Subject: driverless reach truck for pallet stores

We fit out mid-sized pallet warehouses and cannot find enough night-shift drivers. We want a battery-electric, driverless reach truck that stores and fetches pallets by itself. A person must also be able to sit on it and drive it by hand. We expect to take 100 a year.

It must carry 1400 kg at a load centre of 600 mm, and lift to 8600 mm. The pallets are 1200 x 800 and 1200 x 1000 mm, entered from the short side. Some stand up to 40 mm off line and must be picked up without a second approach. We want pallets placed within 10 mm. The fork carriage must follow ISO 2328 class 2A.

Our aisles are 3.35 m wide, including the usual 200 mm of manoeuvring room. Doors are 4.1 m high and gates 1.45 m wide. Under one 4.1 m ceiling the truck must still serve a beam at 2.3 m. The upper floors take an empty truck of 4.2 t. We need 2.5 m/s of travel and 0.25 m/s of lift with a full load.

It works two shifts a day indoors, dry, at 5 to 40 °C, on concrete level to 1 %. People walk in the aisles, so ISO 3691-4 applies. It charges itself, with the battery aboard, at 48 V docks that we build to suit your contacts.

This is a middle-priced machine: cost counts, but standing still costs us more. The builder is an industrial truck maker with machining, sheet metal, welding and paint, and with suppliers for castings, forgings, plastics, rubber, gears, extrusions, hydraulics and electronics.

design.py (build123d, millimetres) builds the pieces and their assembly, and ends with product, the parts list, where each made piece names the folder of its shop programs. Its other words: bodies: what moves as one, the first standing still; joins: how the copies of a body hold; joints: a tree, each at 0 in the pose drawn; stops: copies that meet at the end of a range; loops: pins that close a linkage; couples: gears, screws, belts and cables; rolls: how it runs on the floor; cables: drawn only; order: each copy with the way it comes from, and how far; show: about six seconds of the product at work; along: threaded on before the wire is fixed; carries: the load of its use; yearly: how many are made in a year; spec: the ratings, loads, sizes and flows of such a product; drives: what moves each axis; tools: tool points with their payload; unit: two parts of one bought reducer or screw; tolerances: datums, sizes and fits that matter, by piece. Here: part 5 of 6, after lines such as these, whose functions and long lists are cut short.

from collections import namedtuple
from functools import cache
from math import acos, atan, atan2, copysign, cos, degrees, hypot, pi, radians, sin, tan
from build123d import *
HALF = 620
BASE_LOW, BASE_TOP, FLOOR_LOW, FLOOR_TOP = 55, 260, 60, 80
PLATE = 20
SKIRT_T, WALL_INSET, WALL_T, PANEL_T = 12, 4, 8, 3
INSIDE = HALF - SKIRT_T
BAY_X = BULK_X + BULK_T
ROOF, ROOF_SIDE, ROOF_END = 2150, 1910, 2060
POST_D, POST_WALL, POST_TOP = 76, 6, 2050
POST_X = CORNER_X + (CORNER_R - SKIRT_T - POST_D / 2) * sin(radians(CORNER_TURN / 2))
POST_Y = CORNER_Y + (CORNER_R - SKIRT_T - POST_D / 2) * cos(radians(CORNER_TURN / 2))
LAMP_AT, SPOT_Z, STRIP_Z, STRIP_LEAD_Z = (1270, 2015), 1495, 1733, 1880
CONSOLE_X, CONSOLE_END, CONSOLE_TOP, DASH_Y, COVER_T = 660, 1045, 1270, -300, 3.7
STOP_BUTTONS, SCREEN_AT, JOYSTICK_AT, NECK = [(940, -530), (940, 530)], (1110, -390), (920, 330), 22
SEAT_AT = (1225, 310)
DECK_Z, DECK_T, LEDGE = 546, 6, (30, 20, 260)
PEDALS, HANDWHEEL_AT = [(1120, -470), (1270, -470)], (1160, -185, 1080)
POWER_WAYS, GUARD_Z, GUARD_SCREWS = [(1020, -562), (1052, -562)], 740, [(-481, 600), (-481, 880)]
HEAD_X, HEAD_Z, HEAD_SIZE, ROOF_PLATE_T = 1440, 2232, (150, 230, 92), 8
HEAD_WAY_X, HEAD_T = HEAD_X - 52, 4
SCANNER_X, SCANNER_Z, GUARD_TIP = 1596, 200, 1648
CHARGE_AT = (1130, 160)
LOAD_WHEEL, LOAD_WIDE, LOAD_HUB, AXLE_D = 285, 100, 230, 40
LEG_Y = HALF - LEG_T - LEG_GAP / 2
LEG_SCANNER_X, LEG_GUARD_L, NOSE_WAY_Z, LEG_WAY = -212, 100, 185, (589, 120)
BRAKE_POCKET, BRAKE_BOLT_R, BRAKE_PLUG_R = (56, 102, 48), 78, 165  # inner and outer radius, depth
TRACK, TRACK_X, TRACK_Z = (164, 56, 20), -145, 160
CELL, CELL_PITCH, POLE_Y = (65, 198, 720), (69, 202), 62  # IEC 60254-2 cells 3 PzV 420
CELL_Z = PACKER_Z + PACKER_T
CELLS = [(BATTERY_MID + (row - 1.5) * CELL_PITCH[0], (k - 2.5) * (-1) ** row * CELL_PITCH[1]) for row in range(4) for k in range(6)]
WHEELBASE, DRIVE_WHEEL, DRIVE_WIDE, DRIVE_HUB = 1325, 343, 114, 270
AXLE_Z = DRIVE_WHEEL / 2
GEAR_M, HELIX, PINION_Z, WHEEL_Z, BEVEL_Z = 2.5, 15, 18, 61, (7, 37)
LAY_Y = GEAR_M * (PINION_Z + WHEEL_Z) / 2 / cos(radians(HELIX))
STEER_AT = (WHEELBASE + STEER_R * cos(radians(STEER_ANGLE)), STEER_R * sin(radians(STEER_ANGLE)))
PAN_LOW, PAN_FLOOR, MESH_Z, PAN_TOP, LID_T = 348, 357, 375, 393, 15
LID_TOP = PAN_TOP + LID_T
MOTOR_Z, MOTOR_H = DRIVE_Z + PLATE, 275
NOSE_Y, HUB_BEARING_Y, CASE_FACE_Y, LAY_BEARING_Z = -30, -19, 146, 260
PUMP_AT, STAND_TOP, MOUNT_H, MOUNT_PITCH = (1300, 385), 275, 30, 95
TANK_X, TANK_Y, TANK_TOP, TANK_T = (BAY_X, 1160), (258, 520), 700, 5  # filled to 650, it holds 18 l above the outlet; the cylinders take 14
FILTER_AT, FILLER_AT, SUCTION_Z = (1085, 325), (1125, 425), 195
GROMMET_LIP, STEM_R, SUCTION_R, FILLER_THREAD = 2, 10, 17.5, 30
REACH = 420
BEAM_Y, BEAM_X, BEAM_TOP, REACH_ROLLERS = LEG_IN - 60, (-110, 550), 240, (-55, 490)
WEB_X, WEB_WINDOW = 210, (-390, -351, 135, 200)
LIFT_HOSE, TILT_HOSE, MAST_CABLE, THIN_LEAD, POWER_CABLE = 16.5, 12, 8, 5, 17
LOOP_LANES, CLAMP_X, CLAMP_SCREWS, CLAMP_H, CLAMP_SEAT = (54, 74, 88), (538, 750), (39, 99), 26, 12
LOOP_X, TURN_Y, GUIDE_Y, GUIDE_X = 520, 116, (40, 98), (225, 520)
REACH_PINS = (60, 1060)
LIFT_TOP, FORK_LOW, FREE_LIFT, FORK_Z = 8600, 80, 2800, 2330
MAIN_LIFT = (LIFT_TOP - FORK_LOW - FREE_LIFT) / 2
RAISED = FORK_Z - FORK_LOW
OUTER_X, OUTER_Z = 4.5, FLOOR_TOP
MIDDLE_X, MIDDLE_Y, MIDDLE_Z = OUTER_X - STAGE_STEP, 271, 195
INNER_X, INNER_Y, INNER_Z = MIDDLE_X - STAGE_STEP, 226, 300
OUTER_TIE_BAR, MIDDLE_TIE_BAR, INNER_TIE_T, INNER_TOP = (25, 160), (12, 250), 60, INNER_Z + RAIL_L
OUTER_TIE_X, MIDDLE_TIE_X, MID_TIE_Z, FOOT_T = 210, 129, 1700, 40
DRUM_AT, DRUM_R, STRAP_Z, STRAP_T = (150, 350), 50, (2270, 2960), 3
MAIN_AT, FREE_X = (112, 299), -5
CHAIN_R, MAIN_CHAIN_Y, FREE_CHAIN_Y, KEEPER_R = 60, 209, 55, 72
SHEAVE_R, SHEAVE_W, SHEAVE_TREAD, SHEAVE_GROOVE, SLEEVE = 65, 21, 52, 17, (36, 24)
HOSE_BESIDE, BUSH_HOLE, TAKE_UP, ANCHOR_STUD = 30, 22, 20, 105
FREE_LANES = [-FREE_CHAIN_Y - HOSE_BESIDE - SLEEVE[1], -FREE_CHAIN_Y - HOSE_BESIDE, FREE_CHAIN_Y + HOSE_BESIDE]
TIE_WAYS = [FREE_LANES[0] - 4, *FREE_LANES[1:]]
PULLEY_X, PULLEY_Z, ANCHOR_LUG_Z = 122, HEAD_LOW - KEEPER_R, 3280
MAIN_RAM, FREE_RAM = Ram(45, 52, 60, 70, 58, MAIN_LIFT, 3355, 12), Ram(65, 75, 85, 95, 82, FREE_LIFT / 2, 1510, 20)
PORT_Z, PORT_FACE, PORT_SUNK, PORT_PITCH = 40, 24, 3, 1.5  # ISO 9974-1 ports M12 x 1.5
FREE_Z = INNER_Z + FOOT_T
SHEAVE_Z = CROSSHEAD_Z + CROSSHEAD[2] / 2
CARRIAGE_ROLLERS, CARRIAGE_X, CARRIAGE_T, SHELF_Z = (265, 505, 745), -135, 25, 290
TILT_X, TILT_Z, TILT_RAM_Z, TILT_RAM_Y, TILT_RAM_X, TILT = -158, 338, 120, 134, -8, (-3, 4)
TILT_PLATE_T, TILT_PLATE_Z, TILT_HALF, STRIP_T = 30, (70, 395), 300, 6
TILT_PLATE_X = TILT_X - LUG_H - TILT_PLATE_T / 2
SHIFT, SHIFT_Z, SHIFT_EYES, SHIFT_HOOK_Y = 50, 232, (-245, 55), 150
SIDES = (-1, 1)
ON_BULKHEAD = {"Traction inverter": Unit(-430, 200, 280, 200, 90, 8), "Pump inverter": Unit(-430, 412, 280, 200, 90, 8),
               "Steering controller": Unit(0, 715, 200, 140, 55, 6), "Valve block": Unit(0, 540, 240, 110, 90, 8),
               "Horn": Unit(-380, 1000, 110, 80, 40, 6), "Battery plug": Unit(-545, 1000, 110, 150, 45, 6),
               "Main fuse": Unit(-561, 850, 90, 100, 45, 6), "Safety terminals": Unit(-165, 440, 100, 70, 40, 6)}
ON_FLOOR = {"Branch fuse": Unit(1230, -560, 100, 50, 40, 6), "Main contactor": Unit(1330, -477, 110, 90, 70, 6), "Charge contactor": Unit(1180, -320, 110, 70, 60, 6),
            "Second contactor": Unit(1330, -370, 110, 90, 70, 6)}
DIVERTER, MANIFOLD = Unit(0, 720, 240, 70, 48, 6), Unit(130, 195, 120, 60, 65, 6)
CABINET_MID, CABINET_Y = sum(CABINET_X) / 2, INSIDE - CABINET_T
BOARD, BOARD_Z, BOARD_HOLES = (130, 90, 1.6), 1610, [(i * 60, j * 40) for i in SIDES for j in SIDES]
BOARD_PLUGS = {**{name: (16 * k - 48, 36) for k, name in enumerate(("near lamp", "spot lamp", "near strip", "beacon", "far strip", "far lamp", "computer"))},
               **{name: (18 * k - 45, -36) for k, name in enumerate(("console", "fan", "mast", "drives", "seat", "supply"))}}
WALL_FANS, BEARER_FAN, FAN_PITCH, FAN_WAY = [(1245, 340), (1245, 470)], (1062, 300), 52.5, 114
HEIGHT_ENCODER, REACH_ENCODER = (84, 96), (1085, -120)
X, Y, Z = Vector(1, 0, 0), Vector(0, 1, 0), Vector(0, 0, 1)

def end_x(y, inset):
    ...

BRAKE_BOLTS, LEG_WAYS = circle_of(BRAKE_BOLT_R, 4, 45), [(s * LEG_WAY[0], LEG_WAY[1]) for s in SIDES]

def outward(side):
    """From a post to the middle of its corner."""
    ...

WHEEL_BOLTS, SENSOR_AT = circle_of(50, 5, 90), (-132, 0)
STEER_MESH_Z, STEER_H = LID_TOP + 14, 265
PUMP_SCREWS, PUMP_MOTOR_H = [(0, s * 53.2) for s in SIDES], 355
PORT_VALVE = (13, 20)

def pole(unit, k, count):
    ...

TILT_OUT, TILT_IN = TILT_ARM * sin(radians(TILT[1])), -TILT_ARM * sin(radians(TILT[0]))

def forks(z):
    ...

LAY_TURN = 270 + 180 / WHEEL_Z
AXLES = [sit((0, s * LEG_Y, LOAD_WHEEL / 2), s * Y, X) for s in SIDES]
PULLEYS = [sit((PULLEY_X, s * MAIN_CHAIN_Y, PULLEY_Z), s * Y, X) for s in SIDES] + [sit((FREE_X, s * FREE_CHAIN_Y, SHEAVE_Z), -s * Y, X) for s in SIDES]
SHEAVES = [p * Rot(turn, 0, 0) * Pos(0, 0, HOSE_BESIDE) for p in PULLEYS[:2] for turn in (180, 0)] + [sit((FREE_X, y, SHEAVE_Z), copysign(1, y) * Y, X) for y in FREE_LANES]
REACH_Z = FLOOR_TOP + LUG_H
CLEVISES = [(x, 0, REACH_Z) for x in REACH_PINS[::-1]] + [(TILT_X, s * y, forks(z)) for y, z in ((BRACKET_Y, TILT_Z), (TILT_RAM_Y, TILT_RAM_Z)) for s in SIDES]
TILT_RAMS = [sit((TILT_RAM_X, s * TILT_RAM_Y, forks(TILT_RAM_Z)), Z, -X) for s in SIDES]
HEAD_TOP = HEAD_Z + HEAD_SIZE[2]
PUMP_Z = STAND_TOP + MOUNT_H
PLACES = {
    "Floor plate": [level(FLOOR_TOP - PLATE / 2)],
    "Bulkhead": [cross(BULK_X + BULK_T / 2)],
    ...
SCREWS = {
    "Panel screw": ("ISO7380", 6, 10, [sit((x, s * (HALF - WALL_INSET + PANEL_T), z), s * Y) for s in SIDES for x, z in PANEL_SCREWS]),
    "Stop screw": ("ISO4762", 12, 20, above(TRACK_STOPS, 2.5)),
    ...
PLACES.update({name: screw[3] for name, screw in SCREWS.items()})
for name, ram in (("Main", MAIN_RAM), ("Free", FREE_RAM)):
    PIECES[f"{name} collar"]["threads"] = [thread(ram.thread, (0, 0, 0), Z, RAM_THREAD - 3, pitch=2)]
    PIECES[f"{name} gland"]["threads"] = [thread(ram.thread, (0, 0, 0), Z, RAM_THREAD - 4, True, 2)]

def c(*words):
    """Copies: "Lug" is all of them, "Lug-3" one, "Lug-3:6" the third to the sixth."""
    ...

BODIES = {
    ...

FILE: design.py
    "fork carriage": c("Carriage bracket, Carriage bar, Carriage keel, Anchor shelf, Mast roller-9:14, Tilt bush, Long pin, Small washer-8:9, Small pin screw-8:9, Chain anchor-7:8, Anchor nut-7:8",
                       "Lock nut-7:8, Diverter valve, Unit screw-19:20"),
    "tilt frame": c("Tilt plate, Lug-5:12, Short pin-3:7, Small washer-3:7, Small pin screw-3:7, Slide strip, Strip screw, Shift barrel"),
    **{f"tilt {part} {k}": c(f"Tilt {part}-{k}") for part in ("barrel", "rod") for k in (1, 2)},
    "forks": c("Fork bar, Frame upright, Shift post, Shift hook, Grease nipple, Shift rod, Rod bolt, Fork, Fork screw, Tip sensor, Tip screw",
               "Backrest hoop, Backrest rail, Backrest slat, Backrest screw, Camera, Camera screw"),
}


def join(kind, first, second):
    """Each of the first copies with each of the second."""
    return [[a, b, kind] for a in c(first) for b in c(second)]


def paired(kind, first, second):
    """The second copies are shared out evenly among the first."""
    a, b = c(first), c(second)
    return [[a[k * len(a) // len(b)], copy, kind] for k, copy in enumerate(b)]


# All welds are MAG. Hooks, roller ears, ties and cylinder ends are bevelled and welded through; the bevels are not drawn
JOINS = [
    *join("weld", "Floor plate", "Bulkhead, Bearer, Skirt, Lug-1:2, Pump stand, Deck post"),
    *join("weld", "Bulkhead", "Bearer, Skirt, Bay wall, Battery tray, Leg wall-2, Leg wall-4, Leg channel, Console post, Handwheel arm, Ledge-1"),
    *join("weld", "Skirt", "Bay wall, Scanner guard, Leg wall-1, Leg wall-3"), *join("weld", "Bay wall", "Guard shell, Ledge-2"),
    *join("weld", "Guard shell", "Guard post, Roof bar, End bar, Roof plate, Cabinet plate"), *join("weld", "Guard post-1", "Lamp boss"), *join("weld", "Roof plate", "Roof bar-5, End bar"),
    *paired("weld", "Leg cover", "Leg wall"), *paired("weld", "Leg channel", "Leg wall-2, Leg wall-4"), *join("weld", "Battery tray", "Leg cover, Battery pin"),
    *paired("weld", "Leg guard", "Leg cover"), *paired("weld", "Leg guard", "Leg wall"),
    *join("weld", "Battery end", "Battery side, Battery floor"), *join("weld", "Battery floor", "Battery side"),
    *join("rests", "Cell packer", "Battery floor"), *join("rests", "Cell", "Cell packer"),
    *paired("press", "Load hub", "Load tyre"), *paired("press", "Load hub", "Load bearing outer"),
    *join("press", "Drive hub", "Drive tyre"), *join("press", "Gear case", "Hub bearing outer, Lay bearing outer, Shaft seal"), *join("snap", "Gear case", "Hub circlip, Lay circlip"),
    *join("press", "Traction rotor", "Motor pinion"),
    *paired("press", "Slewing outer, Slewing inner, Gear case", "Dowel"), *paired("press", "Outer rail", "Mast dowel"),
    *join("press", "Tank", "Tank grommet, Suction grommet"), *paired("press", "Tank grommet, Suction grommet", "Return filter, Filler neck, Suction fitting"),
    *paired("press", "Roof plate, Head plate, Skirt", "Cable bush-1:3"), *join("press", "Deck", "Cable bush-4:7"), *paired("press", "Anchor lug", "Cable bush-8:11"),
    *join("press", "Cylinder tie", "Cable bush-12:14"), *join("press", "Bulkhead", "Cable bush-15:16"), *paired("press", "Leg cover", "Cable bush-17:18"),
    *paired("press", "Guard post", "Post cap"), *paired("press", "Guard post", "Grommet"),
    *join("glue", "Guard shell", "Signal strip"), *join("glue", "Skirt", "Bumper"),
    *join("weld", "Carriage floor", "Carriage beam, Carriage web, Mast cheek, Hose guide, Lug-3:4"), *join("weld", "Carriage beam", "Carriage web"), *join("weld", "Carriage web", "Mast cheek"),
    *paired("weld", "Carriage beam", "Reach roller"), *paired("weld", "Carriage beam", "Carriage gusset"), *paired("weld", "Mast cheek", "Carriage gusset"), *join("weld", "Carriage floor", "Carriage gusset"),
    *join("weld", "Outer rail", "Outer tie"), *join("weld", "Outer tie-2", "Anchor lug"), *paired("weld", "Outer rail", "Roller ear-1:2"),
    *paired("weld", "Mast rail-1:2", "Roller ear-3:4"), *paired("weld", "Mast rail", "Roller ear-5:8"),
    *paired("weld", "Roller ear", "Mast roller-1:8"), *paired("weld", "Carriage bracket", "Mast roller-9:14"),
    *join("weld", "Mast rail-1:2", "Middle tie, Middle head"), *join("weld", "Middle head", "Head bar, Pulley hanger"), *join("weld", "Middle tie-3", "Steady pad"),
    *join("weld", "Mast rail-3:4", "Inner foot, Cylinder tie, Inner tie"), *join("weld", "Crosshead", "Chain keeper"),
    *[j for name in ("Main", "Free") for j in paired("weld", f"{name} barrel", f"{name} base") + paired("weld", f"{name} barrel", f"{name} collar")
      + paired("press", f"{name} gland", f"{name} wiper") + paired("press", f"{name} gland", f"{name} seal") + paired("press", f"{name} gland", f"{name} ring")],
    *paired("press", "Chain pulley", "Sheave bearing outer"), *paired("press", "Carriage bracket", "Tilt bush"),
    *join("weld", "Carriage bracket", "Carriage bar"), *join("weld", "Carriage bar-1", "Carriage keel, Anchor shelf"), *join("weld", "Anchor shelf", "Carriage keel"),
    *join("weld", "Tilt plate", "Lug-5:12"), *join("weld", "Fork bar", "Frame upright, Shift post"), *paired("weld", "Fork bar", "Shift hook"),
    *join("weld", "Backrest hoop", "Backrest rail, Backrest slat"), *join("weld", "Backrest rail", "Backrest slat"),
]


def joint(name, kind, on, moves, at, axis, span=None, **more):
    return {"name": name, "type": kind, "on": on, "moves": moves, "at": list(at), "axis": list(axis), **({"range": list(span)} if span else {}), **more}


RAM_SWING = 1
JOINTS = [
    *[joint(f"{name} wheel", "hinge", "frame", f"{name} wheel", place.position, Y) for name, place in zip(("near", "far"), AXLES)],
    joint("steer", "hinge", "frame", "steering", (WHEELBASE, 0, LID_TOP + 15), Z, (-95, 95)),
    joint("travel", "hinge", "steering", "drive wheel", (WHEELBASE, 0, AXLE_Z), Y),
    joint("layshaft", "hinge", "steering", "layshaft", (WHEELBASE, LAY_Y, LAY_BEARING_Z + 25), Z),
    joint("rotor", "hinge", "steering", "rotor", (WHEELBASE, 0, MOTOR_Z + 30), Z),
    joint("steering pinion", "hinge", "frame", "steering pinion", (*STEER_AT, MOTOR_Z + 10), Z),
    joint("handwheel", "hinge", "frame", "handwheel", PLACES["Handwheel"][0].position + Z * 60, Z),
    joint("reach", "slide", "frame", "outer mast", (REACH_ROLLERS[0], 0, TRACK_Z), -X, (-REACH, 0)),
    joint("reach barrel", "hinge", "frame", "reach barrel", CLEVISES[0], Y, (-RAM_SWING, RAM_SWING)),
    joint("reach rod", "slide", "reach barrel", "reach rod", Vector(CLEVISES[0]) - X * 500, -X, (-REACH, 0)),
    joint("main lift", "slide", "outer mast", "middle mast", (OUTER_X, 0, MIDDLE_Z), Z, (0, MAIN_LIFT)),
    joint("inner lift", "slide", "middle mast", "inner mast", (MIDDLE_X, 0, INNER_Z), Z, (0, MAIN_LIFT)),
    joint("free lift", "slide", "inner mast", "fork carriage", (INNER_X, 0, forks(CARRIAGE_ROLLERS[1])), Z, (-RAISED, FREE_LIFT - RAISED)),
    joint("free plunger", "slide", "inner mast", "free plunger", (FREE_X, 0, MID_TIE_Z), Z, (-RAISED / 2, (FREE_LIFT - RAISED) / 2)),
    *[joint(f"pulley {k + 1}", "hinge", "middle mast" if k < 2 else "free plunger", f"pulley {k + 1}", place.position, Y) for k, place in enumerate(PULLEYS)],
    *[joint(f"sheave {k + 1}", "hinge", "middle mast" if k < 4 else "free plunger", f"sheave {k + 1}", place.position, Y) for k, place in enumerate(SHEAVES)],
    joint("tilt", "hinge", "fork carriage", "tilt frame", (TILT_X, 0, forks(TILT_Z)), Y, TILT),
    *[joint(f"tilt barrel {k + 1}", "hinge", "fork carriage", f"tilt barrel {k + 1}", place.position, Y, (-RAM_SWING, RAM_SWING)) for k, place in enumerate(TILT_RAMS)],
    *[joint(f"tilt rod {k + 1}", "slide", f"tilt barrel {k + 1}", f"tilt rod {k + 1}", place.position - X * 50, -X, (-TILT_IN - 0.1, TILT_OUT + 0.1)) for k, place in enumerate(TILT_RAMS)],
    joint("sideshift", "slide", "tilt frame", "forks", (TILT_PLATE_X, 0, forks(TILT_PLATE_Z[1])), Y, (-SHIFT, SHIFT)),
]


# ---------------------------------------------------------------- order of assembly
def first(copies):
    return [{"put": c(copies)}]


def put(copies, way, travel, **more):
    return [{"put": copies if isinstance(copies, list) else c(copies), "from": list(way), "travel": travel, **more}]


def along(copies, *moves, **more):
    """Several straight moves, from its place outward."""
    return [{"put": copies if isinstance(copies, list) else c(copies), "path": [list(move) for move in moves], **more}]


def way_of(copy):
    name, _, k = copy.partition("-")
    return tuple(round(v, 6) + 0.0 for v in PLACES[name][int(k) - 1].z_axis.direction)


def axial(copies, travel):
    """Each comes along its own axis; a negative travel brings it from the other end."""
    ways = {}
    for copy in c(copies):
        ways.setdefault(way_of(copy), []).append(copy)
    return [step for way, some in ways.items() for step in put(some, Vector(way) * (1 if travel > 0 else -1), abs(travel))]


def screwed(*words):
    return [step for word in (w for text in words for w in text.split(", ")) for step in axial(word, SCREWS[word.partition("-")[0]][2] + 2)]


def group(name, *steps):
    return [{"group": name, "steps": [step for some in steps for step in some]}]


def pinned(pins, washers, travel):
    """washers: their numbers, which are also those of the screws."""
    return axial(pins, -travel) + axial(f"Small washer-{washers}", 10) + screwed(f"Small pin screw-{washers}")


def by_doorway(copies, *moves):
    """Into the bay, over the sill."""
    return along(copies, *moves, X * 700)


def leg(k, s):
    return group(f"leg {k}", first(f"Leg wall-{2 * k}"), put(f"Leg channel-{k}", -s * Y, 60), put(f"Leg cover-{k}", s * Y, 120), put(f"Leg wall-{2 * k - 1}", s * Y, 20),
                 put(f"Leg guard-{k}", -X, 20)) + put([f"@leg {k}"], -X, 50)


def load_wheel(k):
    a, b, screws = 2 * k - 1, 2 * k, f"{4 * k - 3}:{4 * k}"
    way = Vector(way_of(f"Load hub-{k}"))
    return (group(f"load wheel {k}", first(f"Load hub-{k}"), put(f"Load tyre-{k}", way, 110), put(f"Load bearing outer-{a}, Load bearing inner-{a}", -way, 30),
                  put(f"Load bearing outer-{b}, Load bearing inner-{b}", way, 30), put(f"Wheel brake-{k}, Wheel brake disc-{k}", way, 60), screwed(f"Disc screw-{screws}"), axial(f"Axle spacer-{a}:{b}", 20))
            + put([f"@load wheel {k}"], -Z, 260) + axial(f"Load axle-{k}", -150) + screwed(f"Axle screw-{3 * k - 2}:{3 * k}, Wheel brake screw-{screws}"))


def ram(name, k, screw, bleed, *last):
    def one(piece):
        return f"{name} {piece}-{k}"
    label = f"{name.lower()} cylinder {k}"
    return (group(label + " plunger", first(one("plunger")), put(one("piston"), -Z, 20), screwed(f"{screw}-{k}"))
            + group(label + " gland", first(one("gland")), put(one("seal"), Z, 25), put(one("wiper"), Z, 10), put(one("ring"), -Z, 35), axial(f"Bleed screw-{bleed}", 12))
            + group(label, first(one("barrel")), put(one("base"), -Z, 20), put(one("collar"), Z, 20), put([f"@{label} plunger"], Z, 3000), put([f"@{label} gland"], Z, 1700), *last))


def pulley(k, *sheaves):
    return group(f"chain pulley {k}", first(f"Chain pulley-{k}"), put(f"Sheave bearing outer-{k}, Sheave bearing inner-{k}", way_of(f"Chain pulley-{k}"), 50),
                 *[axial(f"{name}-{n}", 30) for n in sheaves for name in ("Pulley spacer", "Hose sheave")])


def i_rail(k):
    return group(f"rail {k}", first(f"Mast rail-{k}"), put(f"Roller ear-{k + 4}", -Z, 20),
                 *([put(f"Roller ear-{k + 2}", Z, 20), axial(f"Mast roller-{k + 2}", 20)] if k < 3 else []), axial(f"Mast roller-{k + 4}", 20))


def anchored(span):
    return put(f"Lock nut-{span}", Z, 20) + put(f"Chain anchor-{span}", Z, ANCHOR_STUD) + put(f"Anchor nut-{span}", -Z, 70)


PINION_LEAD = pi * GEAR_M * PINION_Z / sin(radians(HELIX))
ORDER = [
    # The frame is welded, then painted
    *first("Floor plate"), *put("Lug-1:2", Z, 70), *put("Bulkhead", -X, 20), *put("Bearer", Z, 1100), *put("Pump stand", Z, 400), *put("Deck post", Z, 500),
    *put("Ledge-1, Console post, Handwheel arm", X, 300), *leg(1, -1), *leg(2, 1), *put("Battery tray", Z, 100), *put("Battery pin", Z, 20), *put("Skirt", X, 600), *put("Scanner guard", X, 100),
    *put("Bay wall", X, 600), *by_doorway("Ledge-2", Y * 40, Z * 450, Y * 300),
    *group("guard", first("Guard shell"), put("Guard post", Z, 1050), put("Lamp boss", -X, 20), put("Cabinet plate", -X, 400), put("Roof bar, End bar", Z, 80), put("Roof plate", Z, 20)),
    *put(["@guard"], Z, 50), *[step for k, s in enumerate(SIDES, 1) for step in along(f"Grommet-{k}", -outward(s) * 25, Z * 400)], *put("Post cap", Z, 150),
    *put("Cable bush-1", Z, 20), *by_doorway("Cable bush-3", -X * 60, Z * 700), *by_doorway("Cable bush-15", X * 30, Z * 200, Y * 200, Z * 500),
    *by_doorway("Cable bush-16", X * 30, Z * 900, -Y * 300), *axial("Cable bush-17:18", 120), *load_wheel(1), *load_wheel(2), *axial("Near clamp-2, Far clamp-2", 210), *axial("Clamp plate-3:4", 185), *screwed("Clamp screw-5:8"),
    # Electrics and hydraulics in the bay
    *by_doorway("Fan-1:2", -Y * 10, Z * 700, -Y * 300), *by_doorway("Fan screw-1:4", -Y * 50, Z * 700, -Y * 300), *by_doorway("Fan-3", Y * 10, Z * 500), *by_doorway("Fan screw-5:6", Y * 50, Z * 500),
    *by_doorway("Safety terminals", X * 30, Z * 300), *by_doorway("Unit screw-9:10", X * 60, Z * 300),
    *by_doorway("Traction inverter", X * 150, Z * 500, Y * 200), *by_doorway("Pump inverter", X * 150, Z * 300, Y * 200), *by_doorway("Valve block", X * 30, Z * 200),
    *by_doorway("Inverter screw", X * 150, Z * 500, Y * 200), *by_doorway("Steering controller"), *by_doorway("Unit screw-1:2"),
    *by_doorway("Horn, Battery plug", X * 40, -Z * 100, Y * 200), *by_doorway("Unit screw-3:6", X * 60, Y * 200),
    *by_doorway("Branch fuse, Main contactor", Z * 100, Y * 40, Z * 500, Y * 160), *by_doorway("Charge contactor, Second contactor", Z * 600), *by_doorway("Unit screw-11:18", Z * 600, Y * 200),
    *group("tank", first("Tank"), axial("Tank grommet, Suction grommet", 10), put("Return filter", Z, 530), put("Filler neck", Z, 50), put("Filler cap", Z, 150)),
    *by_doorway(["@tank"], X * 2, Z * 300, X * 110, Z * 720, -Y * 100), *by_doorway("Suction fitting", X * 170, Z * 800, -Y * 200),
    *by_doorway("Tank strap", X * 190, Z * 600, -Y * 200), *by_doorway("Tank screw", X * 200, Z * 600, -Y * 200),
    *put("Rubber mount", Z, 12),
    *group("pump", first("Pump motor"), put("Pump", -Z, 40), screwed("Pump screw")), *by_doorway(["@pump"], Z * 750, -Y * 200), *by_doorway("Mount screw", Z * 700, -Y * 200),
    # The drive unit is built on the bench
    *group("layshaft", first("Bevel pinion"), put("Lay bearing outer, Lay bearing inner", Z, 80), put("Gear key", X.rotate(Axis.Z, LAY_TURN), 10)),
    *group("drive tyre", first("Drive hub"), put("Drive tyre", Y, 120)),
    *group("traction motor", first("Traction stator, Traction rotor"), put("Motor pinion", -Z, 40), put("Brake, Brake disc", Z, 30), screwed("Brake screw")),
    *group("steering motor", first("Steering motor, Steering output"), put("Steering pinion", -Z, 40), axial("Small washer-10", 10), screwed("Pinion screw with thread lock")),
    *group("slewing bearing", first("Slewing outer, Slewing inner"), put("Dowel-1:2", -Z, 20), put("Dowel-3:4", Z, 25)),
    *group("drive unit", first("Gear case"), put("Hub bearing outer, Hub bearing inner", -Y, 70), put("Hub circlip", -Y, 20), put("Shaft seal", -Y, 20), put("Wheel shaft", -Y, 130),
           along("Shaft key-1", -X * 10, Y * 120), along("Shaft key-2", X * 10, Y * 120),
           put("Crown wheel", Y, 130), axial("Crown washer", 60), screwed("Crown screw"), put(["@layshaft"], Z, 180),
           put("Lay circlip", Z, 50), put("Lay gear", Z, 50), put("Gear washer", Z, 20), screwed("Gear screw"),
           put("Cover gasket", Y, 70), put("Case cover", Y, 70), screwed("Cover screw"), axial("Oil plug", 14), axial("Breather", 14), put("Dowel-5:6", Z, 35), put("Case lid", Z, 40), screwed("Lid screw"),
           put(["@slewing bearing"], Z, 35),
           screwed("Outer ring screw"), put("Ring gear", Z, 40), screwed("Ring gear screw"), put(["@drive tyre"], -Y, 120), screwed("Wheel bolt"), put("Drive plate", Z, 25),
           screwed("Inner ring screw"), put(["@traction motor"], Z, 110, lead=PINION_LEAD, at=[WHEELBASE, 0, MESH_Z]), put("Motor screw", Z, 320), put("Steering sensor", Z, 30),
           put(["@steering motor"], Z, 60), screwed("Steering screw")),
    # The mast stages are welded, and slid into one another from the foot
    *i_rail(1), *i_rail(2), *i_rail(3), *i_rail(4),
    *[step for k in (1, 2) for step in ram("Main", k, "Piston screw", k, put(f"Plunger steady-{k}", Z, 420))], *ram("Free", 1, "Free piston screw", 3),
    *pulley(1, 1, 2), *pulley(2, 3, 4), *pulley(3, 6, 5), *pulley(4, 7),
    *group("middle stage", first("Middle tie"), put(["@rail 1"], -X, 20), put(["@rail 2"], -X, 20), put("Middle head", X, 20), put("Head bar", Z, 20), put("Pulley hanger", -Z, 20),
           put("Steady pad-1", -Y, 20), put("Steady pad-2", Y, 20)),
    *group("inner stage", first("Inner foot, Cylinder tie, Inner tie"), put(["@rail 3"], -Y, 100), put(["@rail 4"], Y, 100), put("Cable bush-12:14", Z, 10), anchored("3:4"), anchored("5:6")),
    *group("fork carriage", first("Carriage bar"), put("Anchor shelf", X, 20), put("Carriage keel", X, 20), axial("Carriage bracket-1", 20), axial("Carriage bracket-2", -20),
           axial("Mast roller-9:14", 20), put("Tilt bush-1", -Y, 30), put("Tilt bush-2", Y, 30), anchored("7:8"),
           put("Tilt barrel-1, Tilt rod-1", -Z, 100), put("Tilt barrel-2, Tilt rod-2", -Z, 100), pinned("Long pin", "8:9", 110), put("Diverter valve", -X, 20), screwed("Unit screw-19:20")),

    *group("mast", first("Outer tie"), put("Anchor lug", -X, 20), put("Outer rail", -X, 120), put("Roller ear-1:2", Z, 20), axial("Mast roller-1:2", 20),
           put(["@middle stage"], -Z, 3650), put(["@inner stage"], -Z, 3650), put(["@fork carriage"], Z, 1350), put("Cable bush-8:11", Z, 10), anchored("1:2"),
           along(["@chain pulley 1"], X * 150), along(["@chain pulley 2"], X * 150), axial("Pulley pin", -115), axial("Pulley washer-1:2", 10), screwed("Pulley pin screw-1:2"),
           put(["@free cylinder 1"], Z, 3400), screwed("Free base screw"),
           group("crosshead", first("Crosshead"), put("Chain keeper", Z, 20), put(["@chain pulley 3"], -Y, 20), put(["@chain pulley 4"], Y, 20), axial("Crosshead pin", -220), axial("Pulley washer-3", 10), screwed("Pulley pin screw-3")),
           put(["@crosshead"], Z, 700), screwed("Crosshead screw"), put("Top stop", Z, 20), screwed("Top stop screw"),
           *[along([f"@main cylinder {k}"], -Z * 120, -s * Y * 5, -Z * 500, s * Y * 5, -Z * 3000) for k, s in enumerate(SIDES, 1)], screwed("Plunger screw, Steady screw"),
           axial("Port valve-1:2", 100), along("Port valve-3", X * 22, Z * 400, X * 400), axial("Strap pad", 55), put("Cylinder strap", X, 200), screwed("Strap screw, Pad screw")),
    # The mast lies on trestles while the reach carriage is bolted and dowelled to it; both roll into the legs before the drive closes the way to the cylinder's pin
    *group("reach carriage", first("Carriage floor"), put("Lug-3:4", Z, 70), put("Carriage web, Hose guide", Z, 20), put("Mast cheek", Z, 200), put("Carriage gusset", Z, 200),
           axial("Carriage beam-1", 20), axial("Carriage beam-2", -20), axial("Reach roller", 30), axial("Hose drum", 20), screwed("Drum screw"),
           put("Reach barrel, Reach rod", X, 600), pinned("Short pin-2", "2", 70), put("Near clamp-1, Far clamp-1", Z, 200), put("Clamp plate-1:2", Z, 200), screwed("Clamp screw-1:4"),
           along("Height encoder", Y * 10, Z * 130), screwed("Encoder screw-3:4"), put("Lift manifold", Z, 200), screwed("Unit screw-21:22"),
           along(["@mast"], Z * 20, -X * 600), screwed("Mast bolt"), axial("Mast dowel", -40), screwed("Main base screw")),
    *put(["@reach carriage"], -X, 1400), *axial("Stop washer", 12), *screwed("Stop screw"),
    *[step for copies, way in (("Short pin-1", -Y * 70), ("Small washer-1", Y * 10), ("Small pin screw-1", Y * 20), ("Reach encoder", Z * 10), ("Encoder screw-1:2", Z * 20))
      for step in by_doorway(copies, way, Z * 110, X * 150, Z * 600)],
    *by_doorway(["@drive unit"], Z * 600), *by_doorway("Drive bolt", Z * 500),
    # Shift frame, tilt frame, forks and backrest
    *group("shift frame", first("Frame upright, Shift post"), put("Fork bar-1", -Z, 20), put("Fork bar-2", Z, 20), put("Shift hook", X, 20), axial("Grease nipple", 10)),
    *group("tilt frame", first("Tilt plate"), put("Lug-5:12", X, 20), axial("Slide strip", 620), screwed("Strip screw"), put(["@shift frame"], Y, 750),
           along("Shift barrel, Shift rod", Y * SHIFT, X * 100), pinned("Short pin-7", "7", 70), screwed("Rod bolt")),
    *put(["@tilt frame"], -X, 80), *[step for k, s, inward in ((3, 1, 120), (4, -1, 120), (5, 1, 75), (6, -1, 75)) for step in along(f"Short pin-{k}", s * Y * inward, -Z * 600)],
    *axial("Small washer-3:6", 10), *screwed("Small pin screw-3:6"),
    *[step for k, s in ((1, -1), (2, 1)) for step in group(f"fork {k}", first(f"Fork-{k}"), put(f"Tip sensor-{k}", -X, 20), screwed(f"Tip screw-{2 * k - 1}:{2 * k}")) + put([f"@fork {k}"], s * Y, 230)],
    *screwed("Fork screw"), *put("Camera", -Z, 20), *screwed("Camera screw"),
    *group("backrest", first("Backrest hoop"), put("Backrest rail", X, 30), put("Backrest slat", -X, 30)), *put(["@backrest"], Z, 450), *screwed("Backrest screw"),
    # Battery, bay, covers and sensors
    *group("battery", first("Battery floor"), put("Battery side", Z, 20), axial("Battery end-1", 20), axial("Battery end-2", -20), put("Cell packer", Z, 850), put("Cell", Z, 850)),
    *along(["@battery"], Z * 36, -Y * 1300), *put("Battery latch", Z, 70), *screwed("Latch screw"),
    *group("deck", first("Deck"), put("Cable bush-4:7", -Z, 10)), *by_doorway(["@deck"], Z * 260, Y * 200), *by_doorway("Deck screw", Z * 260, Y * 150),
    *by_doorway("Main fuse", X * 40, Y * 200), *by_doorway("Unit screw-7:8", X * 60, Y * 200), *by_doorway("Cable guard", X * 100, Z * 20, Y * 200), *by_doorway("Guard screw", X * 100, Y * 150),
    *by_doorway("Pedal", Z * 300, Y * 200), *by_doorway("Pedal screw", Z * 300, Y * 200),
    *by_doorway("Seat bracket", X * 35, Z * 400, -Y * 100), *by_doorway("Bracket screw", X * 420, Z * 450, -Y * 100), *by_doorway("Hood", Z * 258, -Y * 150),
    *by_doorway("Seat", Z * 200, X * 30, -Y * 100), *screwed("Seat screw"),
    *put("Computer, Safety controller, Converter", -Y, 150), *screwed("Computer screw"), *axial("Board spacer", 10), *put("Interface board", -Y, 100), *screwed("Board screw"),
    *axial("Green lamp", 22), *axial("Lock nut-9:10", 20), *put("Cabinet cover", -Y, 150), *screwed("Cabinet screw"),
    *group("console", first("Console"), put("Stop button, Screen, Joystick", Z, 30), put("Panel nut-1:4", -Z, 20)), *along(["@console"], Z * 160, -Y * 1300), *put("Console washer", Z, 10), *screwed("Console screw"),
    *put("Handwheel base, Handwheel", Z, 100), *screwed("Handwheel screw"),
    *put("Red panel", X, 600), *screwed("Panel screw"), *axial("Spot lamp", 15), *put("Signal strip-1", -Y, 20), *put("Signal strip-2", Y, 20), *put("Bumper", X, 250),
    *put("Safety scanner-1", X, 100), *put("Safety scanner-2:3", -X, 100), *screwed("Scanner screw"), *axial("Charge contacts", 20), *screwed("Contact screw"),
    *put("Navigation laser", Z, 20), *by_doorway("Laser screw", -Z * 200), *put("Head pillar", Z, 20), *by_doorway("Pillar screw-1:3", -Z * 200), *put("Head plate", Z, 20), *screwed("Pillar screw-4:6"), *put("Cable bush-2", Z, 10),
    *put("Radio", Z, 20), *screwed("Radio screw"),
    *group("head cover", first("Head cover"), put("Beacon", Z, 30), put("Panel nut-5", -Z, 20)), *put(["@head cover"], Z, 60), *screwed("Head screw"),
]

# ---------------------------------------------------------------- chains, hoses and cables
CHAIN, HOSE, PLUS, MINUS, PHASE, LEAD = "blackened steel", "black rubber", "red rubber", "black rubber", "orange rubber", "#2a2c30 rubber"


def cable(d, finish, *way):
    """way: the corners in order, on the frame until a body's name stands among them; a fourth number is the bend's radius."""
    body, corners = "frame", []
    for item in way:
        if isinstance(item, str):
            body = item
        else:
            corners.append((body, Vector(item[:3]), item[3] if len(item) > 3 else 3.5 * d))
    ways = [(b[1] - a[1]).normalized() for a, b in zip(corners, corners[1:])]
    points = [(*corners[0][:2], ways[0])]
    for (body, p, r), a, b in zip(corners[1:], ways, ways[1:]):
        half = radians(a.get_angle(b)) / 2
        if half < 0.01:
            points.append((body, p, a))
        else:
            points += [(body, p - a * r * tan(half), a), (body, p + (b - a).normalized() * (r / cos(half) - r), (a + b).normalized()), (body, p + b * r * tan(half), b)]
    points.append((*corners[-1][:2], ways[-1]))
    kept = [point for point, after in zip(points, points[1:]) if (after[1] - point[1]).length > 0.5] + points[-1:]
    return {"d": d, "finish": finish, "through": [[body, [round(v, 2) for v in p], [round(v, 4) for v in way]] for body, p, way in kept]}


def over(body, x, y, z, r):
    """Up behind a pulley, over it and down."""
    return [body, (x + r, y, z + r, r), (x - r, y, z + r, r)]


MAIN_UP, MAIN_DOWN, FREE_UP, FREE_DOWN = PULLEY_X + CHAIN_R, PULLEY_X - CHAIN_R, FREE_X + CHAIN_R, FREE_X - CHAIN_R
DIVERTER_X, DIVERTER_LOW = CARRIAGE_X - 17, forks(DIVERTER.z - DIVERTER.high / 2 + 3)
VALVE_X, VALVE_LOW, TRUNK_X, LANE_Y, ROOF_LANE_Z = BAY_X + 58, 488, TANK_X[1] + 16, 548, ROOF_END + 15
LOOP_HIGH, LOOP_LOW, BANJO = BASE_TOP - CLAMP_SEAT, FLOOR_TOP + CLAMP_SEAT, PORT_VALVE[0] - PORT_SUNK
MAIN_PORT_X, FREE_PORT_X = MAIN_AT[0] + MAIN_RAM.tube / 2 + BANJO, FREE_X + FREE_RAM.tube / 2 + BANJO
INNER_LANE, OUTER_LANE, DRUM_SLOPE = MAIN_CHAIN_Y - HOSE_BESIDE, MAIN_CHAIN_Y + HOSE_BESIDE, 55


def on_sheave(d):
    return SHEAVE_TREAD + d / 2


def up_the_mast(d, lane, start):
    """Through the anchor lug and over a sheave beside the main chain."""
    r = on_sheave(d)
    return [(PULLEY_X + r, lane, start), *over("middle mast", PULLEY_X, lane, PULLEY_Z, r), "inner mast", (PULLEY_X - r, lane, 590)]


def to_the_carriage(d, lane, start, k):
    """On from there, round the inner stage's foot and over the free-lift sheave k to the diverter valve."""
    r, hole, free = on_sheave(d), TIE_WAYS[k], FREE_LANES[k]
    low, end = 445 if abs(lane) < MAIN_CHAIN_Y else 415, free - copysign(25, free)
    return [*up_the_mast(d, lane, start), (95, lane, 500), (95, lane, low, 3.1 * d), (FREE_UP, hole, low, 3.1 * d), (FREE_UP, hole, MID_TIE_Z + 90), (FREE_X + r, free, MID_TIE_Z + 200),
            *over("free plunger", FREE_X, free, SHEAVE_Z, r), "fork carriage", (FREE_X - r, free, forks(410)), (DIVERTER_X, end, forks(410)), (DIVERTER_X, end, DIVERTER_LOW)]


def turned_back(y):
    return copysign(2 * TURN_Y, y) - y


def reach_loop(y):
    """From the clamp under the battery tray to the one on the carriage, and back toward the mast. The bight rolls along its trough at half the carriage's speed; it is drawn fixed"""
    r, turn = (LOOP_HIGH - LOOP_LOW) / 2, TURN_Y - abs(y)
    return [(LOOP_X + REACH / 2, y, LOOP_HIGH), "outer mast", (LOOP_X - r, y, LOOP_HIGH, r), (LOOP_X - r, y, LOOP_LOW, r),
            (BEAM_X[1] + turn, y, LOOP_LOW, turn), (BEAM_X[1] + turn, turned_back(y), LOOP_LOW, turn)]


def round_the_drum(lane, x, y):
    """Across the carriage's floor, up through the web's window and round the drum; it stays ahead of the battery tray."""
    r = DRUM_R + TILT_HOSE / 2
    front, corner = DRUM_AT[0] - r, DRUM_AT[1] - r * tan(radians(90 - DRUM_SLOPE) / 2)
    return [(x, turned_back(lane), LOOP_LOW), (x - 150, y, LOOP_LOW), (front + (corner - LOOP_LOW) / tan(radians(DRUM_SLOPE)), y, LOOP_LOW), (front, y, corner, r), (front, y, 560), (MAIN_UP, y, 680)]


def terminal(name, k, count=5):
    unit = {**ON_BULKHEAD, **ON_FLOOR}[name]
    u = unit.u + pole(unit, k, count)
    return (u, unit.z, FLOOR_TOP + unit.deep) if name in ON_FLOOR else (BAY_X + unit.deep, u, unit.z)


def moved(point, x=None, y=None, z=None):
    return tuple(old if new is None else new for old, new in zip(point, (x, y, z)))


def square(start, *steps):
    """Corners along the axes: "x", 100 runs on to x = 100."""
    corners = [start]
    for axis, value in zip(steps[::2], steps[1::2]):
        corners.append(moved(corners[-1], **{axis: value}))
    return corners


def from_board(plug, y, *steps):
    u, v = BOARD_PLUGS[plug]
    return square((CABINET_MID + u, CABINET_Y - 10 - BOARD[2], BOARD_Z + v), "y", y, *steps)


def from_safety(x, *steps, y=LANE_Y + 4):
    return square((x, y, 1698), *steps)


def from_terminals(x, y, z, *steps):
    """Places count from the middle of the safety terminals' base."""
    unit = ON_BULKHEAD["Safety terminals"]
    return square((BAY_X + x, unit.u + y, unit.z + z), *steps)


def into_the_leg(s):
    """Through the bulkhead to the wheel brake's plug."""
    return [(300, s * LEG_WAY[0], LEG_WAY[1]), *square((220, s * (INSIDE - 8), LOAD_WHEEL / 2), "x", BRAKE_PLUG_R)]


def down_the_trunk(k, *steps, top=1200):
    """Behind the seat, under the hood's edge and across between tank and pump."""
    return square((TRUNK_X, 556 + 12 * k, top), "z", 536 - 12 * k, *steps)


def down_the_post(s, dx, z):
    return square((POST_X + dx, s * POST_Y, ROOF_LANE_Z), "z", z)


def post_lead(s):
    return tuple(Vector(POST_X, s * POST_Y, STRIP_LEAD_Z) + outward(s) * (POST_D / 2 + WALL_T))


POLE_Z = CELL_Z + CELL[2] + 16
POLES = [[(x, y + s * POLE_Y * (-1) ** (k // 6), POLE_Z) for s in SIDES] for k, (x, y) in enumerate(CELLS)]
PLUG_TOP, PLUG_LOW = (ON_BULKHEAD["Battery plug"].z + s * 72 for s in (1, -1))
FUSE_TOP, FUSE_LOW = (ON_BULKHEAD["Main fuse"].z + s * 47 for s in (1, -1))
POLE_LEVEL = FLOOR_TOP + 64
INVERTER_SIDE, CONSOLE_UNDER = -312, CONSOLE_TOP - 22
STEER_CAP = (STEER_AT[0] - 29, STEER_AT[1])

# Supply rails
#   48 V 420 Ah: 24 cells -> 320 A plug -> 300 A fuse, right under it -> main contactor -> second contactor -> both inverters, on 95 mm2. Work stops at 41 V. The frame carries no current.
#     The inverters share one limit over CAN: 300 A from the battery, 450 A for 10 s. A laden lift takes 240 A, so the truck only creeps while it lifts.
#   48 V 50 A: fused tap of the pump inverter -> steering controller.   48 V 20 A: main fuse -> branch fuse -> converter -> return terminal -> B-.
#   48 V 100 A: charging contacts -> charge contactor and its fuse -> main fuse, and B-. The contacts are dead until the truck has docked.
#   24 V 25 A: converter -> computer, safety controller, interface board.   5 V 0.5 A: regulator on the interface board.
#   24 V 8 A, switched on two channels: safety controller -> safety terminals -> contactor coils, all four brakes, the valve coils' common plus.
# Drivers and inputs
#   Traction inverter: traction motor (three phases), its encoder and thermistor by way of the safety terminals, the fan in the bearer, the charge contactor's coil.
#   Pump inverter: pump motor (three phases), its encoder and thermistor, the low side of the valve coils, the pressure sensor, both pedals, both draw-wire encoders.
#     Both inverters lie on heat paste on bare patches of the bulkhead. The wall fans blow in 180 m3/h, which leaves by the floor's opening.
#   Steering controller: steering motor (three phases), its encoder by way of the safety terminals, the index sensor over the ring gear's screws.
#     The encoder's lead from the terminals also feeds the steering motor's brake.
#   Safety controller, in: both stop buttons in one two-channel loop, the scanner at the drive end and one at each leg's tip, the safety edge, the traction and steering encoders,
#     lift and reach over CAN, both contactors' mirror contacts. It switches the scanners' fields by speed and angle, and allows 0.3 m/s with the mast reached out or the forks over 500.
#   Safety controller, out: each contactor on a channel of its own, safe torque off at all three drives, the brakes of the traction and steering motors, both wheel brakes, the valve coils' plus.
#     A stop takes all of them away: the brakes fall in, with 21 % of the laden weight, and the lowering valve shuts.
#   Interface board: lamps, turn signals, beacon, wall fans, seat switch; 24 V and CAN to the drives, to the console (screen, joystick, handwheel, horn)
#     and up the mast (diverter valve, shift sensor, camera, fork-tip sensors).   Computer: navigation laser, radio, CAN to the board and the safety controller.
# Pressure hoses are thermoplastic, SAE 100R18, 210 bar: DN10 bends to R 51, DN6 to R 32.
# Thin leads have several cores. Lugs, plugs, hose ends and the clips that hold each line every 300 are not drawn
CABLES = [
    # Leaf chains ISO 4347 LH1234, 27.4 over the pins, which hold 75 kN at least; they are drawn round
    *[cable(18, CHAIN, "outer mast", (MAIN_UP, s * MAIN_CHAIN_Y, ANCHOR_LUG_Z + TAKE_UP + 60), *over("middle mast", PULLEY_X, s * MAIN_CHAIN_Y, PULLEY_Z, CHAIN_R),
            "inner mast", (MAIN_DOWN, s * MAIN_CHAIN_Y, FREE_Z + TAKE_UP + 50)) for s in SIDES],
    *[cable(18, CHAIN, "inner mast", (FREE_UP, s * FREE_CHAIN_Y, MID_TIE_Z + INNER_TIE_T / 2 + TAKE_UP + 50), *over("free plunger", FREE_X, s * FREE_CHAIN_Y, SHEAVE_Z, CHAIN_R),
            "fork carriage", (FREE_DOWN, s * FREE_CHAIN_Y, forks(SHELF_Z + TAKE_UP + 50))) for s in SIDES],
    # Tank to pump (DN32), pump to valve block, and back through the filter
    cable(42, HOSE, *square((TANK_X[1] + GROMMET_LIP + 24, PUMP_AT[1], SUCTION_Z), "x", PUMP_AT[0] - 60)),
    cable(16, HOSE, *square((PUMP_AT[0], PUMP_AT[1] - 50, SUCTION_Z), "y", 270), *square((1100, 190, SUCTION_Z), "x", 1025, "z", 530, "y", 98)),
    cable(16, HOSE, *square((1025, 98, 572), "y", 150), *square((FILTER_AT[0], 225, TANK_TOP + 35), "y", FILTER_AT[1] - 48)),
    # Reach cylinder (DN5); lift (DN10, for 33 l/min) to the manifold, and from there to the main cylinders (DN8) and the free-lift cylinder
    cable(10, HOSE, *square((REACH_PINS[1] - 42, 0, VALVE_LOW), "z", REACH_Z + 38)),
    cable(10, HOSE, *square((BAY_X + 15, 0, VALVE_LOW), "z", REACH_Z + 35.5, "x", REACH_PINS[1] - 497)),
    cable(LIFT_HOSE, HOSE, *square((VALVE_X, LOOP_LANES[0], VALVE_LOW), "z", LOOP_HIGH), *reach_loop(LOOP_LANES[0]), (320, turned_back(LOOP_LANES[0]), LOOP_LOW),
          *square((240, turned_back(LOOP_LANES[0]), 105), "x", MANIFOLD.u + 38)),
    cable(14, HOSE, "outer mast", *square((MAIN_PORT_X, MANIFOLD.z + 27, FLOOR_TOP + PORT_Z), "y", MAIN_AT[1] - PORT_VALVE[1])),
    cable(14, HOSE, "outer mast", *square((MAIN_PORT_X, MANIFOLD.z - 20, FLOOR_TOP + 50), "z", 185, "y", -110), *square((MAIN_PORT_X, -220, FLOOR_TOP + PORT_Z), "y", PORT_VALVE[1] - MAIN_AT[1])),
    cable(LIFT_HOSE, HOSE, "outer mast", *square((MANIFOLD.u + 5, MANIFOLD.z, FLOOR_TOP + MANIFOLD.deep), "z", 200), *up_the_mast(LIFT_HOSE, OUTER_LANE, 300),
          *square((104, OUTER_LANE, 490), "z", FREE_Z + PORT_Z), *square((FREE_PORT_X, 90, FREE_Z + PORT_Z), "y", PORT_VALVE[1])),
    # Two lines (DN6) round the drum and over both sheaves to the diverter valve, and from there to the tilt and shift cylinders
    *[cable(TILT_HOSE, HOSE, *square((VALVE_X, -lane, VALVE_LOW), "z", LOOP_HIGH), *reach_loop(-lane), *round_the_drum(-lane, x, y), *to_the_carriage(TILT_HOSE, -main, top, k))
      for lane, x, y, main, top, k in ((LOOP_LANES[0], 480, -376, OUTER_LANE, 950, 1), (LOOP_LANES[1], 468, -361, INNER_LANE, 900, 0))],
    *[cable(8, HOSE, "fork carriage", *square((x, s * 98, forks(DIVERTER.z + dz)), "y", s * TILT_RAM_Y, "z", forks(z), "x", port), f"tilt barrel {(3 + s) // 2}",
            (port, s * TILT_RAM_Y, forks(TILT_RAM_Z + 38))) for s in SIDES for x, dz, z, port in ((-149, -18, 620, TILT_RAM_X - 30), (-162, 0, 590, TILT_RAM_X - 81))],
    *[cable(8, HOSE, "fork carriage", *start, "tilt frame", (-148, y, forks(SHIFT_Z + 66)), *square((TILT_PLATE_X, SHIFT_EYES[0] + port, forks(SHIFT_Z + 66)), "z", forks(SHIFT_Z + 38)))
      for port, y, start in ((50, -225, square((-148, -98, forks(DIVERTER.z + 20)), "y", -225)), (188, -57, square((-148, -36, DIVERTER_LOW), "z", forks(400))))],
    # Cell links, battery leads, fuse, contactors and the inverters' supply. Behind their guard the leads pass the deck in bushes
    *[cable(POWER_CABLE, MINUS, moved(a[1], z=POLE_Z + POWER_CABLE / 2), moved(b[0], z=POLE_Z + POWER_CABLE / 2)) for a, b in zip(POLES, POLES[1:])],
    cable(POWER_CABLE, MINUS, POLES[-1][1], (*POLES[-1][1][:2], 1160, 52), (1012, -520, 1160, 52), (1012, -520, PLUG_TOP)),
    cable(POWER_CABLE, PLUS, *square(POLES[0][0], "z", 1175), *square((1012, -570, 1175), "z", PLUG_TOP)),
    cable(POWER_CABLE, PLUS, *square((1008, POWER_WAYS[0][1], PLUG_LOW), "z", FUSE_TOP)),
    cable(POWER_CABLE, PLUS, *square((1008, POWER_WAYS[0][1], FUSE_LOW), "z", 740), *square((*POWER_WAYS[0], 640), "z", POLE_LEVEL, "x", 1110), *square((1190, -477, POLE_LEVEL), "x", 1304.5)),
    cable(POWER_CABLE, PLUS, *square((terminal("Main contactor", 1, 2)[0], -468, POLE_LEVEL), "y", -379)),
    cable(POWER_CABLE, PLUS, *square((1304.5, -370, POLE_LEVEL), "x", 1240), moved(terminal("Traction inverter", 1), x=1140), terminal("Traction inverter", 1)),
    cable(POWER_CABLE, MINUS, *square((1012, -528.5, PLUG_LOW), "z", 760), *square((*POWER_WAYS[1], 640), "z", 420), (1071, -586, 320), (1071, -586, 200, 52), (1071, -533.4, 200)),
    *[cable(POWER_CABLE, finish, moved(terminal("Traction inverter", k), x=1071, z=209), moved(terminal("Pump inverter", k), x=1071, z=403)) for k, finish in enumerate((MINUS, PLUS))],
    *[cable(6, finish, *square(terminal("Pump inverter", k), "x", 1100, "z", 492 - 10 * k, "y", terminal("Steering controller", k)[1], "z", 715), terminal("Steering controller", k))
      for k, finish in enumerate((MINUS, PLUS))],
    *[cable(10, finish, *square((CHARGE_AT[0], HALF, z), "y", 555, "x", 1205, "y", 235), *square((1112, 150, z + 15), "y", -255), *end)
      for finish, z, end in ((PLUS, CHARGE_AT[1] - 3, square((1112, -320, 133), "x", 1154.5)), (MINUS, CHARGE_AT[1] + 10, [(1112, -330, 170), (1070, -450, 150), *square((1070, -524.4, 150), "z", 191)]))],
    cable(10, PLUS, *square((1205.5, -320, 133), "x", 1250, "z", 230), moved(terminal("Main contactor", 0, 2), z=230), terminal("Main contactor", 0, 2)),
    cable(4, PLUS, *square((1253, -560, 112), "x", terminal("Main contactor", 0, 2)[0], "z", POLE_LEVEL, "y", -486)),
    cable(4, LEAD, *square((1045, INVERTER_SIDE, 115), "y", -265, "x", 1180, "y", -288)),
    cable(4, MINUS, *square((1212, -538, 99), "y", -520, "x", 1100, "z", 200, "x", BAY_X + 90)),
    cable(7, LEAD, *square((1215, 585, 1433), "z", 1380), *down_the_trunk(0, "y", -505, "z", 330), (1230, -505, 270), *square((1230, -505, 102), "y", -538)),
    # Motors and their encoders
    *[cable(12, PHASE, *square(terminal("Traction inverter", 2 + k), "x", 1203, "z", 532 - 16 * k, "y", 16 * k - 122, "z", 714 - 16 * k, "y", -40)) for k in range(3)],
    *[cable(12, PHASE, *square(terminal("Pump inverter", 2 + k), "x", 1128, "z", 530 - 16 * k, "y", -70), (1128, 130, 640 - 16 * k), *square((1182, 250, 640 - 16 * k), "y", PUMP_AT[1] - 45)) for k in range(3)],
    *[cable(5, PHASE, *square(terminal("Steering controller", 2 + k), "x", 1165 - 10 * k, "y", STEER_CAP[1] + 8 * k - 8, "x", STEER_CAP[0] + abs(k - 1))) for k in range(3)],
    cable(5, LEAD, *from_terminals(40, -15, -7, "x", 1076, "y", -130, "z", 755), *square((1200, STEER_AT[1], 755), "x", STEER_AT[0], "z", MOTOR_Z + STEER_H)),
    cable(5, LEAD, *square((WHEELBASE + SENSOR_AT[0], 0, MOTOR_Z + 35), "z", 625, "x", 1015, "z", 648)),
    cable(5, LEAD, *from_terminals(40, 5, -7, "x", 1064, "y", -122, "z", 790), *square((1205, -20, 790), "z", MOTOR_Z + MOTOR_H - 10)),
    cable(5, LEAD, *square((1050, -330, 509), "z", 535, "x", 1088, "y", -100), (1088, 100, 695), *square((1182, 250, 695), "y", PUMP_AT[1], "z", PUMP_Z + PUMP_MOTOR_H - 10)),
    # The drives' bus, the valve coils, pedals and draw-wire encoders
    cable(7, LEAD, *from_board("drives", LANE_Y, "z", 1380), *down_the_trunk(1, "y", -280, "z", 230, "x", 1030, "y", INVERTER_SIDE)),
    cable(5, LEAD, *square((1030, -340, 297), "z", 315)),
    cable(5, LEAD, *square((1018, INVERTER_SIDE, 480), "y", -125, "z", 680, "y", -78)),
    cable(7, LEAD, *square((1028, INVERTER_SIDE, 470), "y", -200), *square((1028, -160, 540), "y", -98)),
    *[cable(4, LEAD, *square((x, y, DECK_Z + DECK_T), "z", 530), *square((1040, y - 25 * k, 530), "z", 509)) for k, (x, y) in enumerate(PEDALS)],
    cable(5, LEAD, *square((1012, INVERTER_SIDE, 335), "y", -270, "x", 1075, "z", 200, "y", REACH_ENCODER[1] - 15, "z", FLOOR_TOP + 76)),
    cable(THIN_LEAD, LEAD, *square((1075, REACH_ENCODER[1] + 15, FLOOR_TOP + 76), "z", 205, "y", LOOP_LANES[2], "z", LOOP_HIGH), *reach_loop(LOOP_LANES[2]),
          *square((170, turned_back(LOOP_LANES[2]), LOOP_LOW), "y", HEIGHT_ENCODER[1], "x", HEIGHT_ENCODER[0] + 60)),
    cable(1.5, "steel", (REACH_ENCODER[0] - 38, REACH_ENCODER[1], 125), "outer mast", (WEB_X + PLATE / 2, REACH_ENCODER[1], 125)),
    cable(1.5, "steel", "outer mast", (8, HEIGHT_ENCODER[1], FLOOR_TOP + 70), "fork carriage", (8, HEIGHT_ENCODER[1], forks(95))),
    # Safety controller to its terminals; from there to both contactors, the three drives, the valve block and the traction motor's brake
    cable(10, LEAD, *from_safety(1226, "z", 1180), *down_the_trunk(2, "y", -90, top=1080), *square((TRUNK_X, -165, 470), "x", 1095), (1055, -165, 446), *from_terminals(40, 0, 6)),
    cable(5, LEAD, *from_terminals(19, -28, 18, "y", -262, "x", 1395, "z", 115, "y", -477, "x", 1363)),
    cable(5, LEAD, *from_terminals(19, -28, 11, "y", -262, "x", 1330, "z", 115, "y", -328)),
    cable(5, LEAD, *from_terminals(22, -12, -32, "z", 190, "y", INVERTER_SIDE)),
    cable(5, LEAD, *from_terminals(12, -28, 26, "y", INVERTER_SIDE)),
    cable(5, LEAD, *from_terminals(21, 28, 26, "y", -119, "z", 700, "y", -78)),
    cable(4, LEAD, *from_terminals(12, 15, 32, "z", 510, "y", -98)),
    cable(5, LEAD, *from_terminals(40, 15, 7, "x", 1052, "y", -112, "z", 770, "x", WHEELBASE, "y", -75)),
    # To each leg's brake, and from its plug over the wheel to the scanner
    cable(7, LEAD, *from_terminals(21, -3, -32, "z", 170), *square((1025, -270, 170), "z", 90, "y", -553), (1025, *LEG_WAYS[0]), *into_the_leg(-1)),
    cable(7, LEAD, *from_safety(1110, "z", 1380), *square((1110, LEG_WAY[0], 1200), "z", LEG_WAY[1]), *into_the_leg(1)),
    *[cable(5, LEAD, *square((BRAKE_PLUG_R - 8, s * (INSIDE - 8), LOAD_WHEEL / 2 + 10), "z", 228), *square((75, s * LEG_Y, 310), "x", -70),
            *square((-147, s * LEG_Y, 233), "z", NOSE_WAY_Z, "x", LEG_SCANNER_X + 40)) for s in SIDES],
    # Stop loop; scanner and edge at the drive end, along the skirt and outside the gear case's sweep
    cable(5, LEAD, *from_safety(1100, "z", 1090, "x", 1025, "z", 1170), *square((STOP_BUTTONS[1][0], STOP_BUTTONS[1][1] + 4, 1170), "z", CONSOLE_UNDER)),
    cable(5, LEAD, *square((STOP_BUTTONS[1][0], STOP_BUTTONS[1][1] - 4, CONSOLE_UNDER), "z", 1200, "y", STOP_BUTTONS[0][1], "z", CONSOLE_UNDER)),
    *[cable(5, LEAD, *from_safety(1236, "z", 1380, y=y), *square((x, y + 14, 1200), "z", z, "x", 1390, "y", 205), (1522, 160, z), *end)
      for x, y, z, end in ((1312, 552, SCANNER_Z - 25, square((1533, 70, SCANNER_Z - 25), "y", 0, "x", SCANNER_X - 40)),
                           (1320, 561, SCANNER_Z - 37, square((1525, 70, FLOOR_TOP + 10), "y", 0, "x", end_x(0, 0))))],
    # In the cabinet
    cable(6, LEAD, *from_board("supply", 530, "z", 1475, "y", CABINET_Y - 45)),
    *[cable(6, LEAD, *square((CABINET_MID + 73, y, 1490), "x", 1282, "z", z, "x", x)) for y, z, x in ((578, 1750, CABINET_MID + 73), (589, 1940, CABINET_MID + 88))],
    cable(5, LEAD, *from_board("computer", 520, "z", 1905, "y", CABINET_Y - 60)),
    cable(5, LEAD, *square((1110, 570, 1802), "z", 1833)),
    # Console: screen, joystick, handwheel and horn; seat switch and fans
    cable(7, LEAD, *from_board("console", LANE_Y - 12, "z", 1075, "x", 1015, "z", 1150, "y", 480)[:-1], *square((1022, SCREEN_AT[1], 1150), "x", SCREEN_AT[0], "z", CONSOLE_UNDER)),
    cable(4, LEAD, *square((SCREEN_AT[0] - 4, SCREEN_AT[1] + 7, CONSOLE_UNDER), "z", 1220, "x", JOYSTICK_AT[0], "y", JOYSTICK_AT[1], "z", CONSOLE_UNDER)),
    cable(4, LEAD, *square((SCREEN_AT[0] + 7, SCREEN_AT[1] + 4, CONSOLE_UNDER), "z", 1200), *square((HANDWHEEL_AT[0], -330, 1160), "z", 1100, "y", HANDWHEEL_AT[1] - 42)),
    cable(4, LEAD, *square((SCREEN_AT[0], SCREEN_AT[1] - 8, CONSOLE_UNDER), "z", 1080, "x", 1005, "z", 1037)),
    cable(4, LEAD, *from_board("seat", LANE_Y - 12, "z", 850), (1200, SEAT_AT[1] + 135, 850)),
    cable(4, LEAD, *from_board("fan", LANE_Y, "z", 1380), *square((1150, 602, 1200), "z", WALL_FANS[1][1], "x", WALL_FANS[1][0] - 60)),
    cable(4, LEAD, *square((WALL_FANS[1][0], 590, WALL_FANS[1][1] - 60), "z", WALL_FANS[0][1] + 60)),
    cable(4, LEAD, *square((1045, INVERTER_SIDE, 200), "y", -205, "z", BEARER_FAN[1] - 60)),
    # Under the roof: lamps, turn signals and the navigation head
    cable(4, LEAD, *from_board("near lamp", 518, "z", ROOF_LANE_Z - 7, "y", -560, "x", LAMP_AT[0], "z", LAMP_AT[1], "y", 11 - INSIDE)),
    cable(4, LEAD, *from_board("far lamp", 518, "z", LAMP_AT[1], "x", LAMP_AT[0], "y", INSIDE - 11)),
    cable(4, LEAD, *from_board("spot lamp", 518, "z", ROOF_LANE_Z, "y", -POST_Y), *down_the_post(-1, -12, SPOT_Z), (POST_X - POST_D / 2 - 1, -POST_Y, SPOT_Z)),
    cable(4, LEAD, *from_board("near strip", 518, "z", ROOF_LANE_Z, "y", -480, "x", POST_X), *down_the_post(-1, 0, STRIP_LEAD_Z), post_lead(-1)),
    cable(4, LEAD, *from_board("far strip", 518, "z", ROOF_LANE_Z), *down_the_post(1, 0, STRIP_LEAD_Z), post_lead(1)),
    cable(4, LEAD, *from_board("beacon", 518, "z", ROOF_LANE_Z, "y", -6, "x", HEAD_WAY_X + 2, "z", HEAD_Z + 58), *square((HEAD_X, 0, HEAD_Z + 58), "z", HEAD_TOP - 18)),
    cable(5, LEAD, *square((1235, 570, 1977), "z", ROOF_LANE_Z + 8, "y", 6, "x", HEAD_WAY_X + 2, "z", HEAD_Z + 28, "x", HEAD_X - 8)),
    cable(5, LEAD, *square((1245, 570, 1977), "z", ROOF_LANE_Z + 8, "y", 40, "x", 1340), *square((HEAD_WAY_X - 6, 0, ROOF_LANE_Z + 20), "z", ROOF + 24, "x", HEAD_X - 38)),
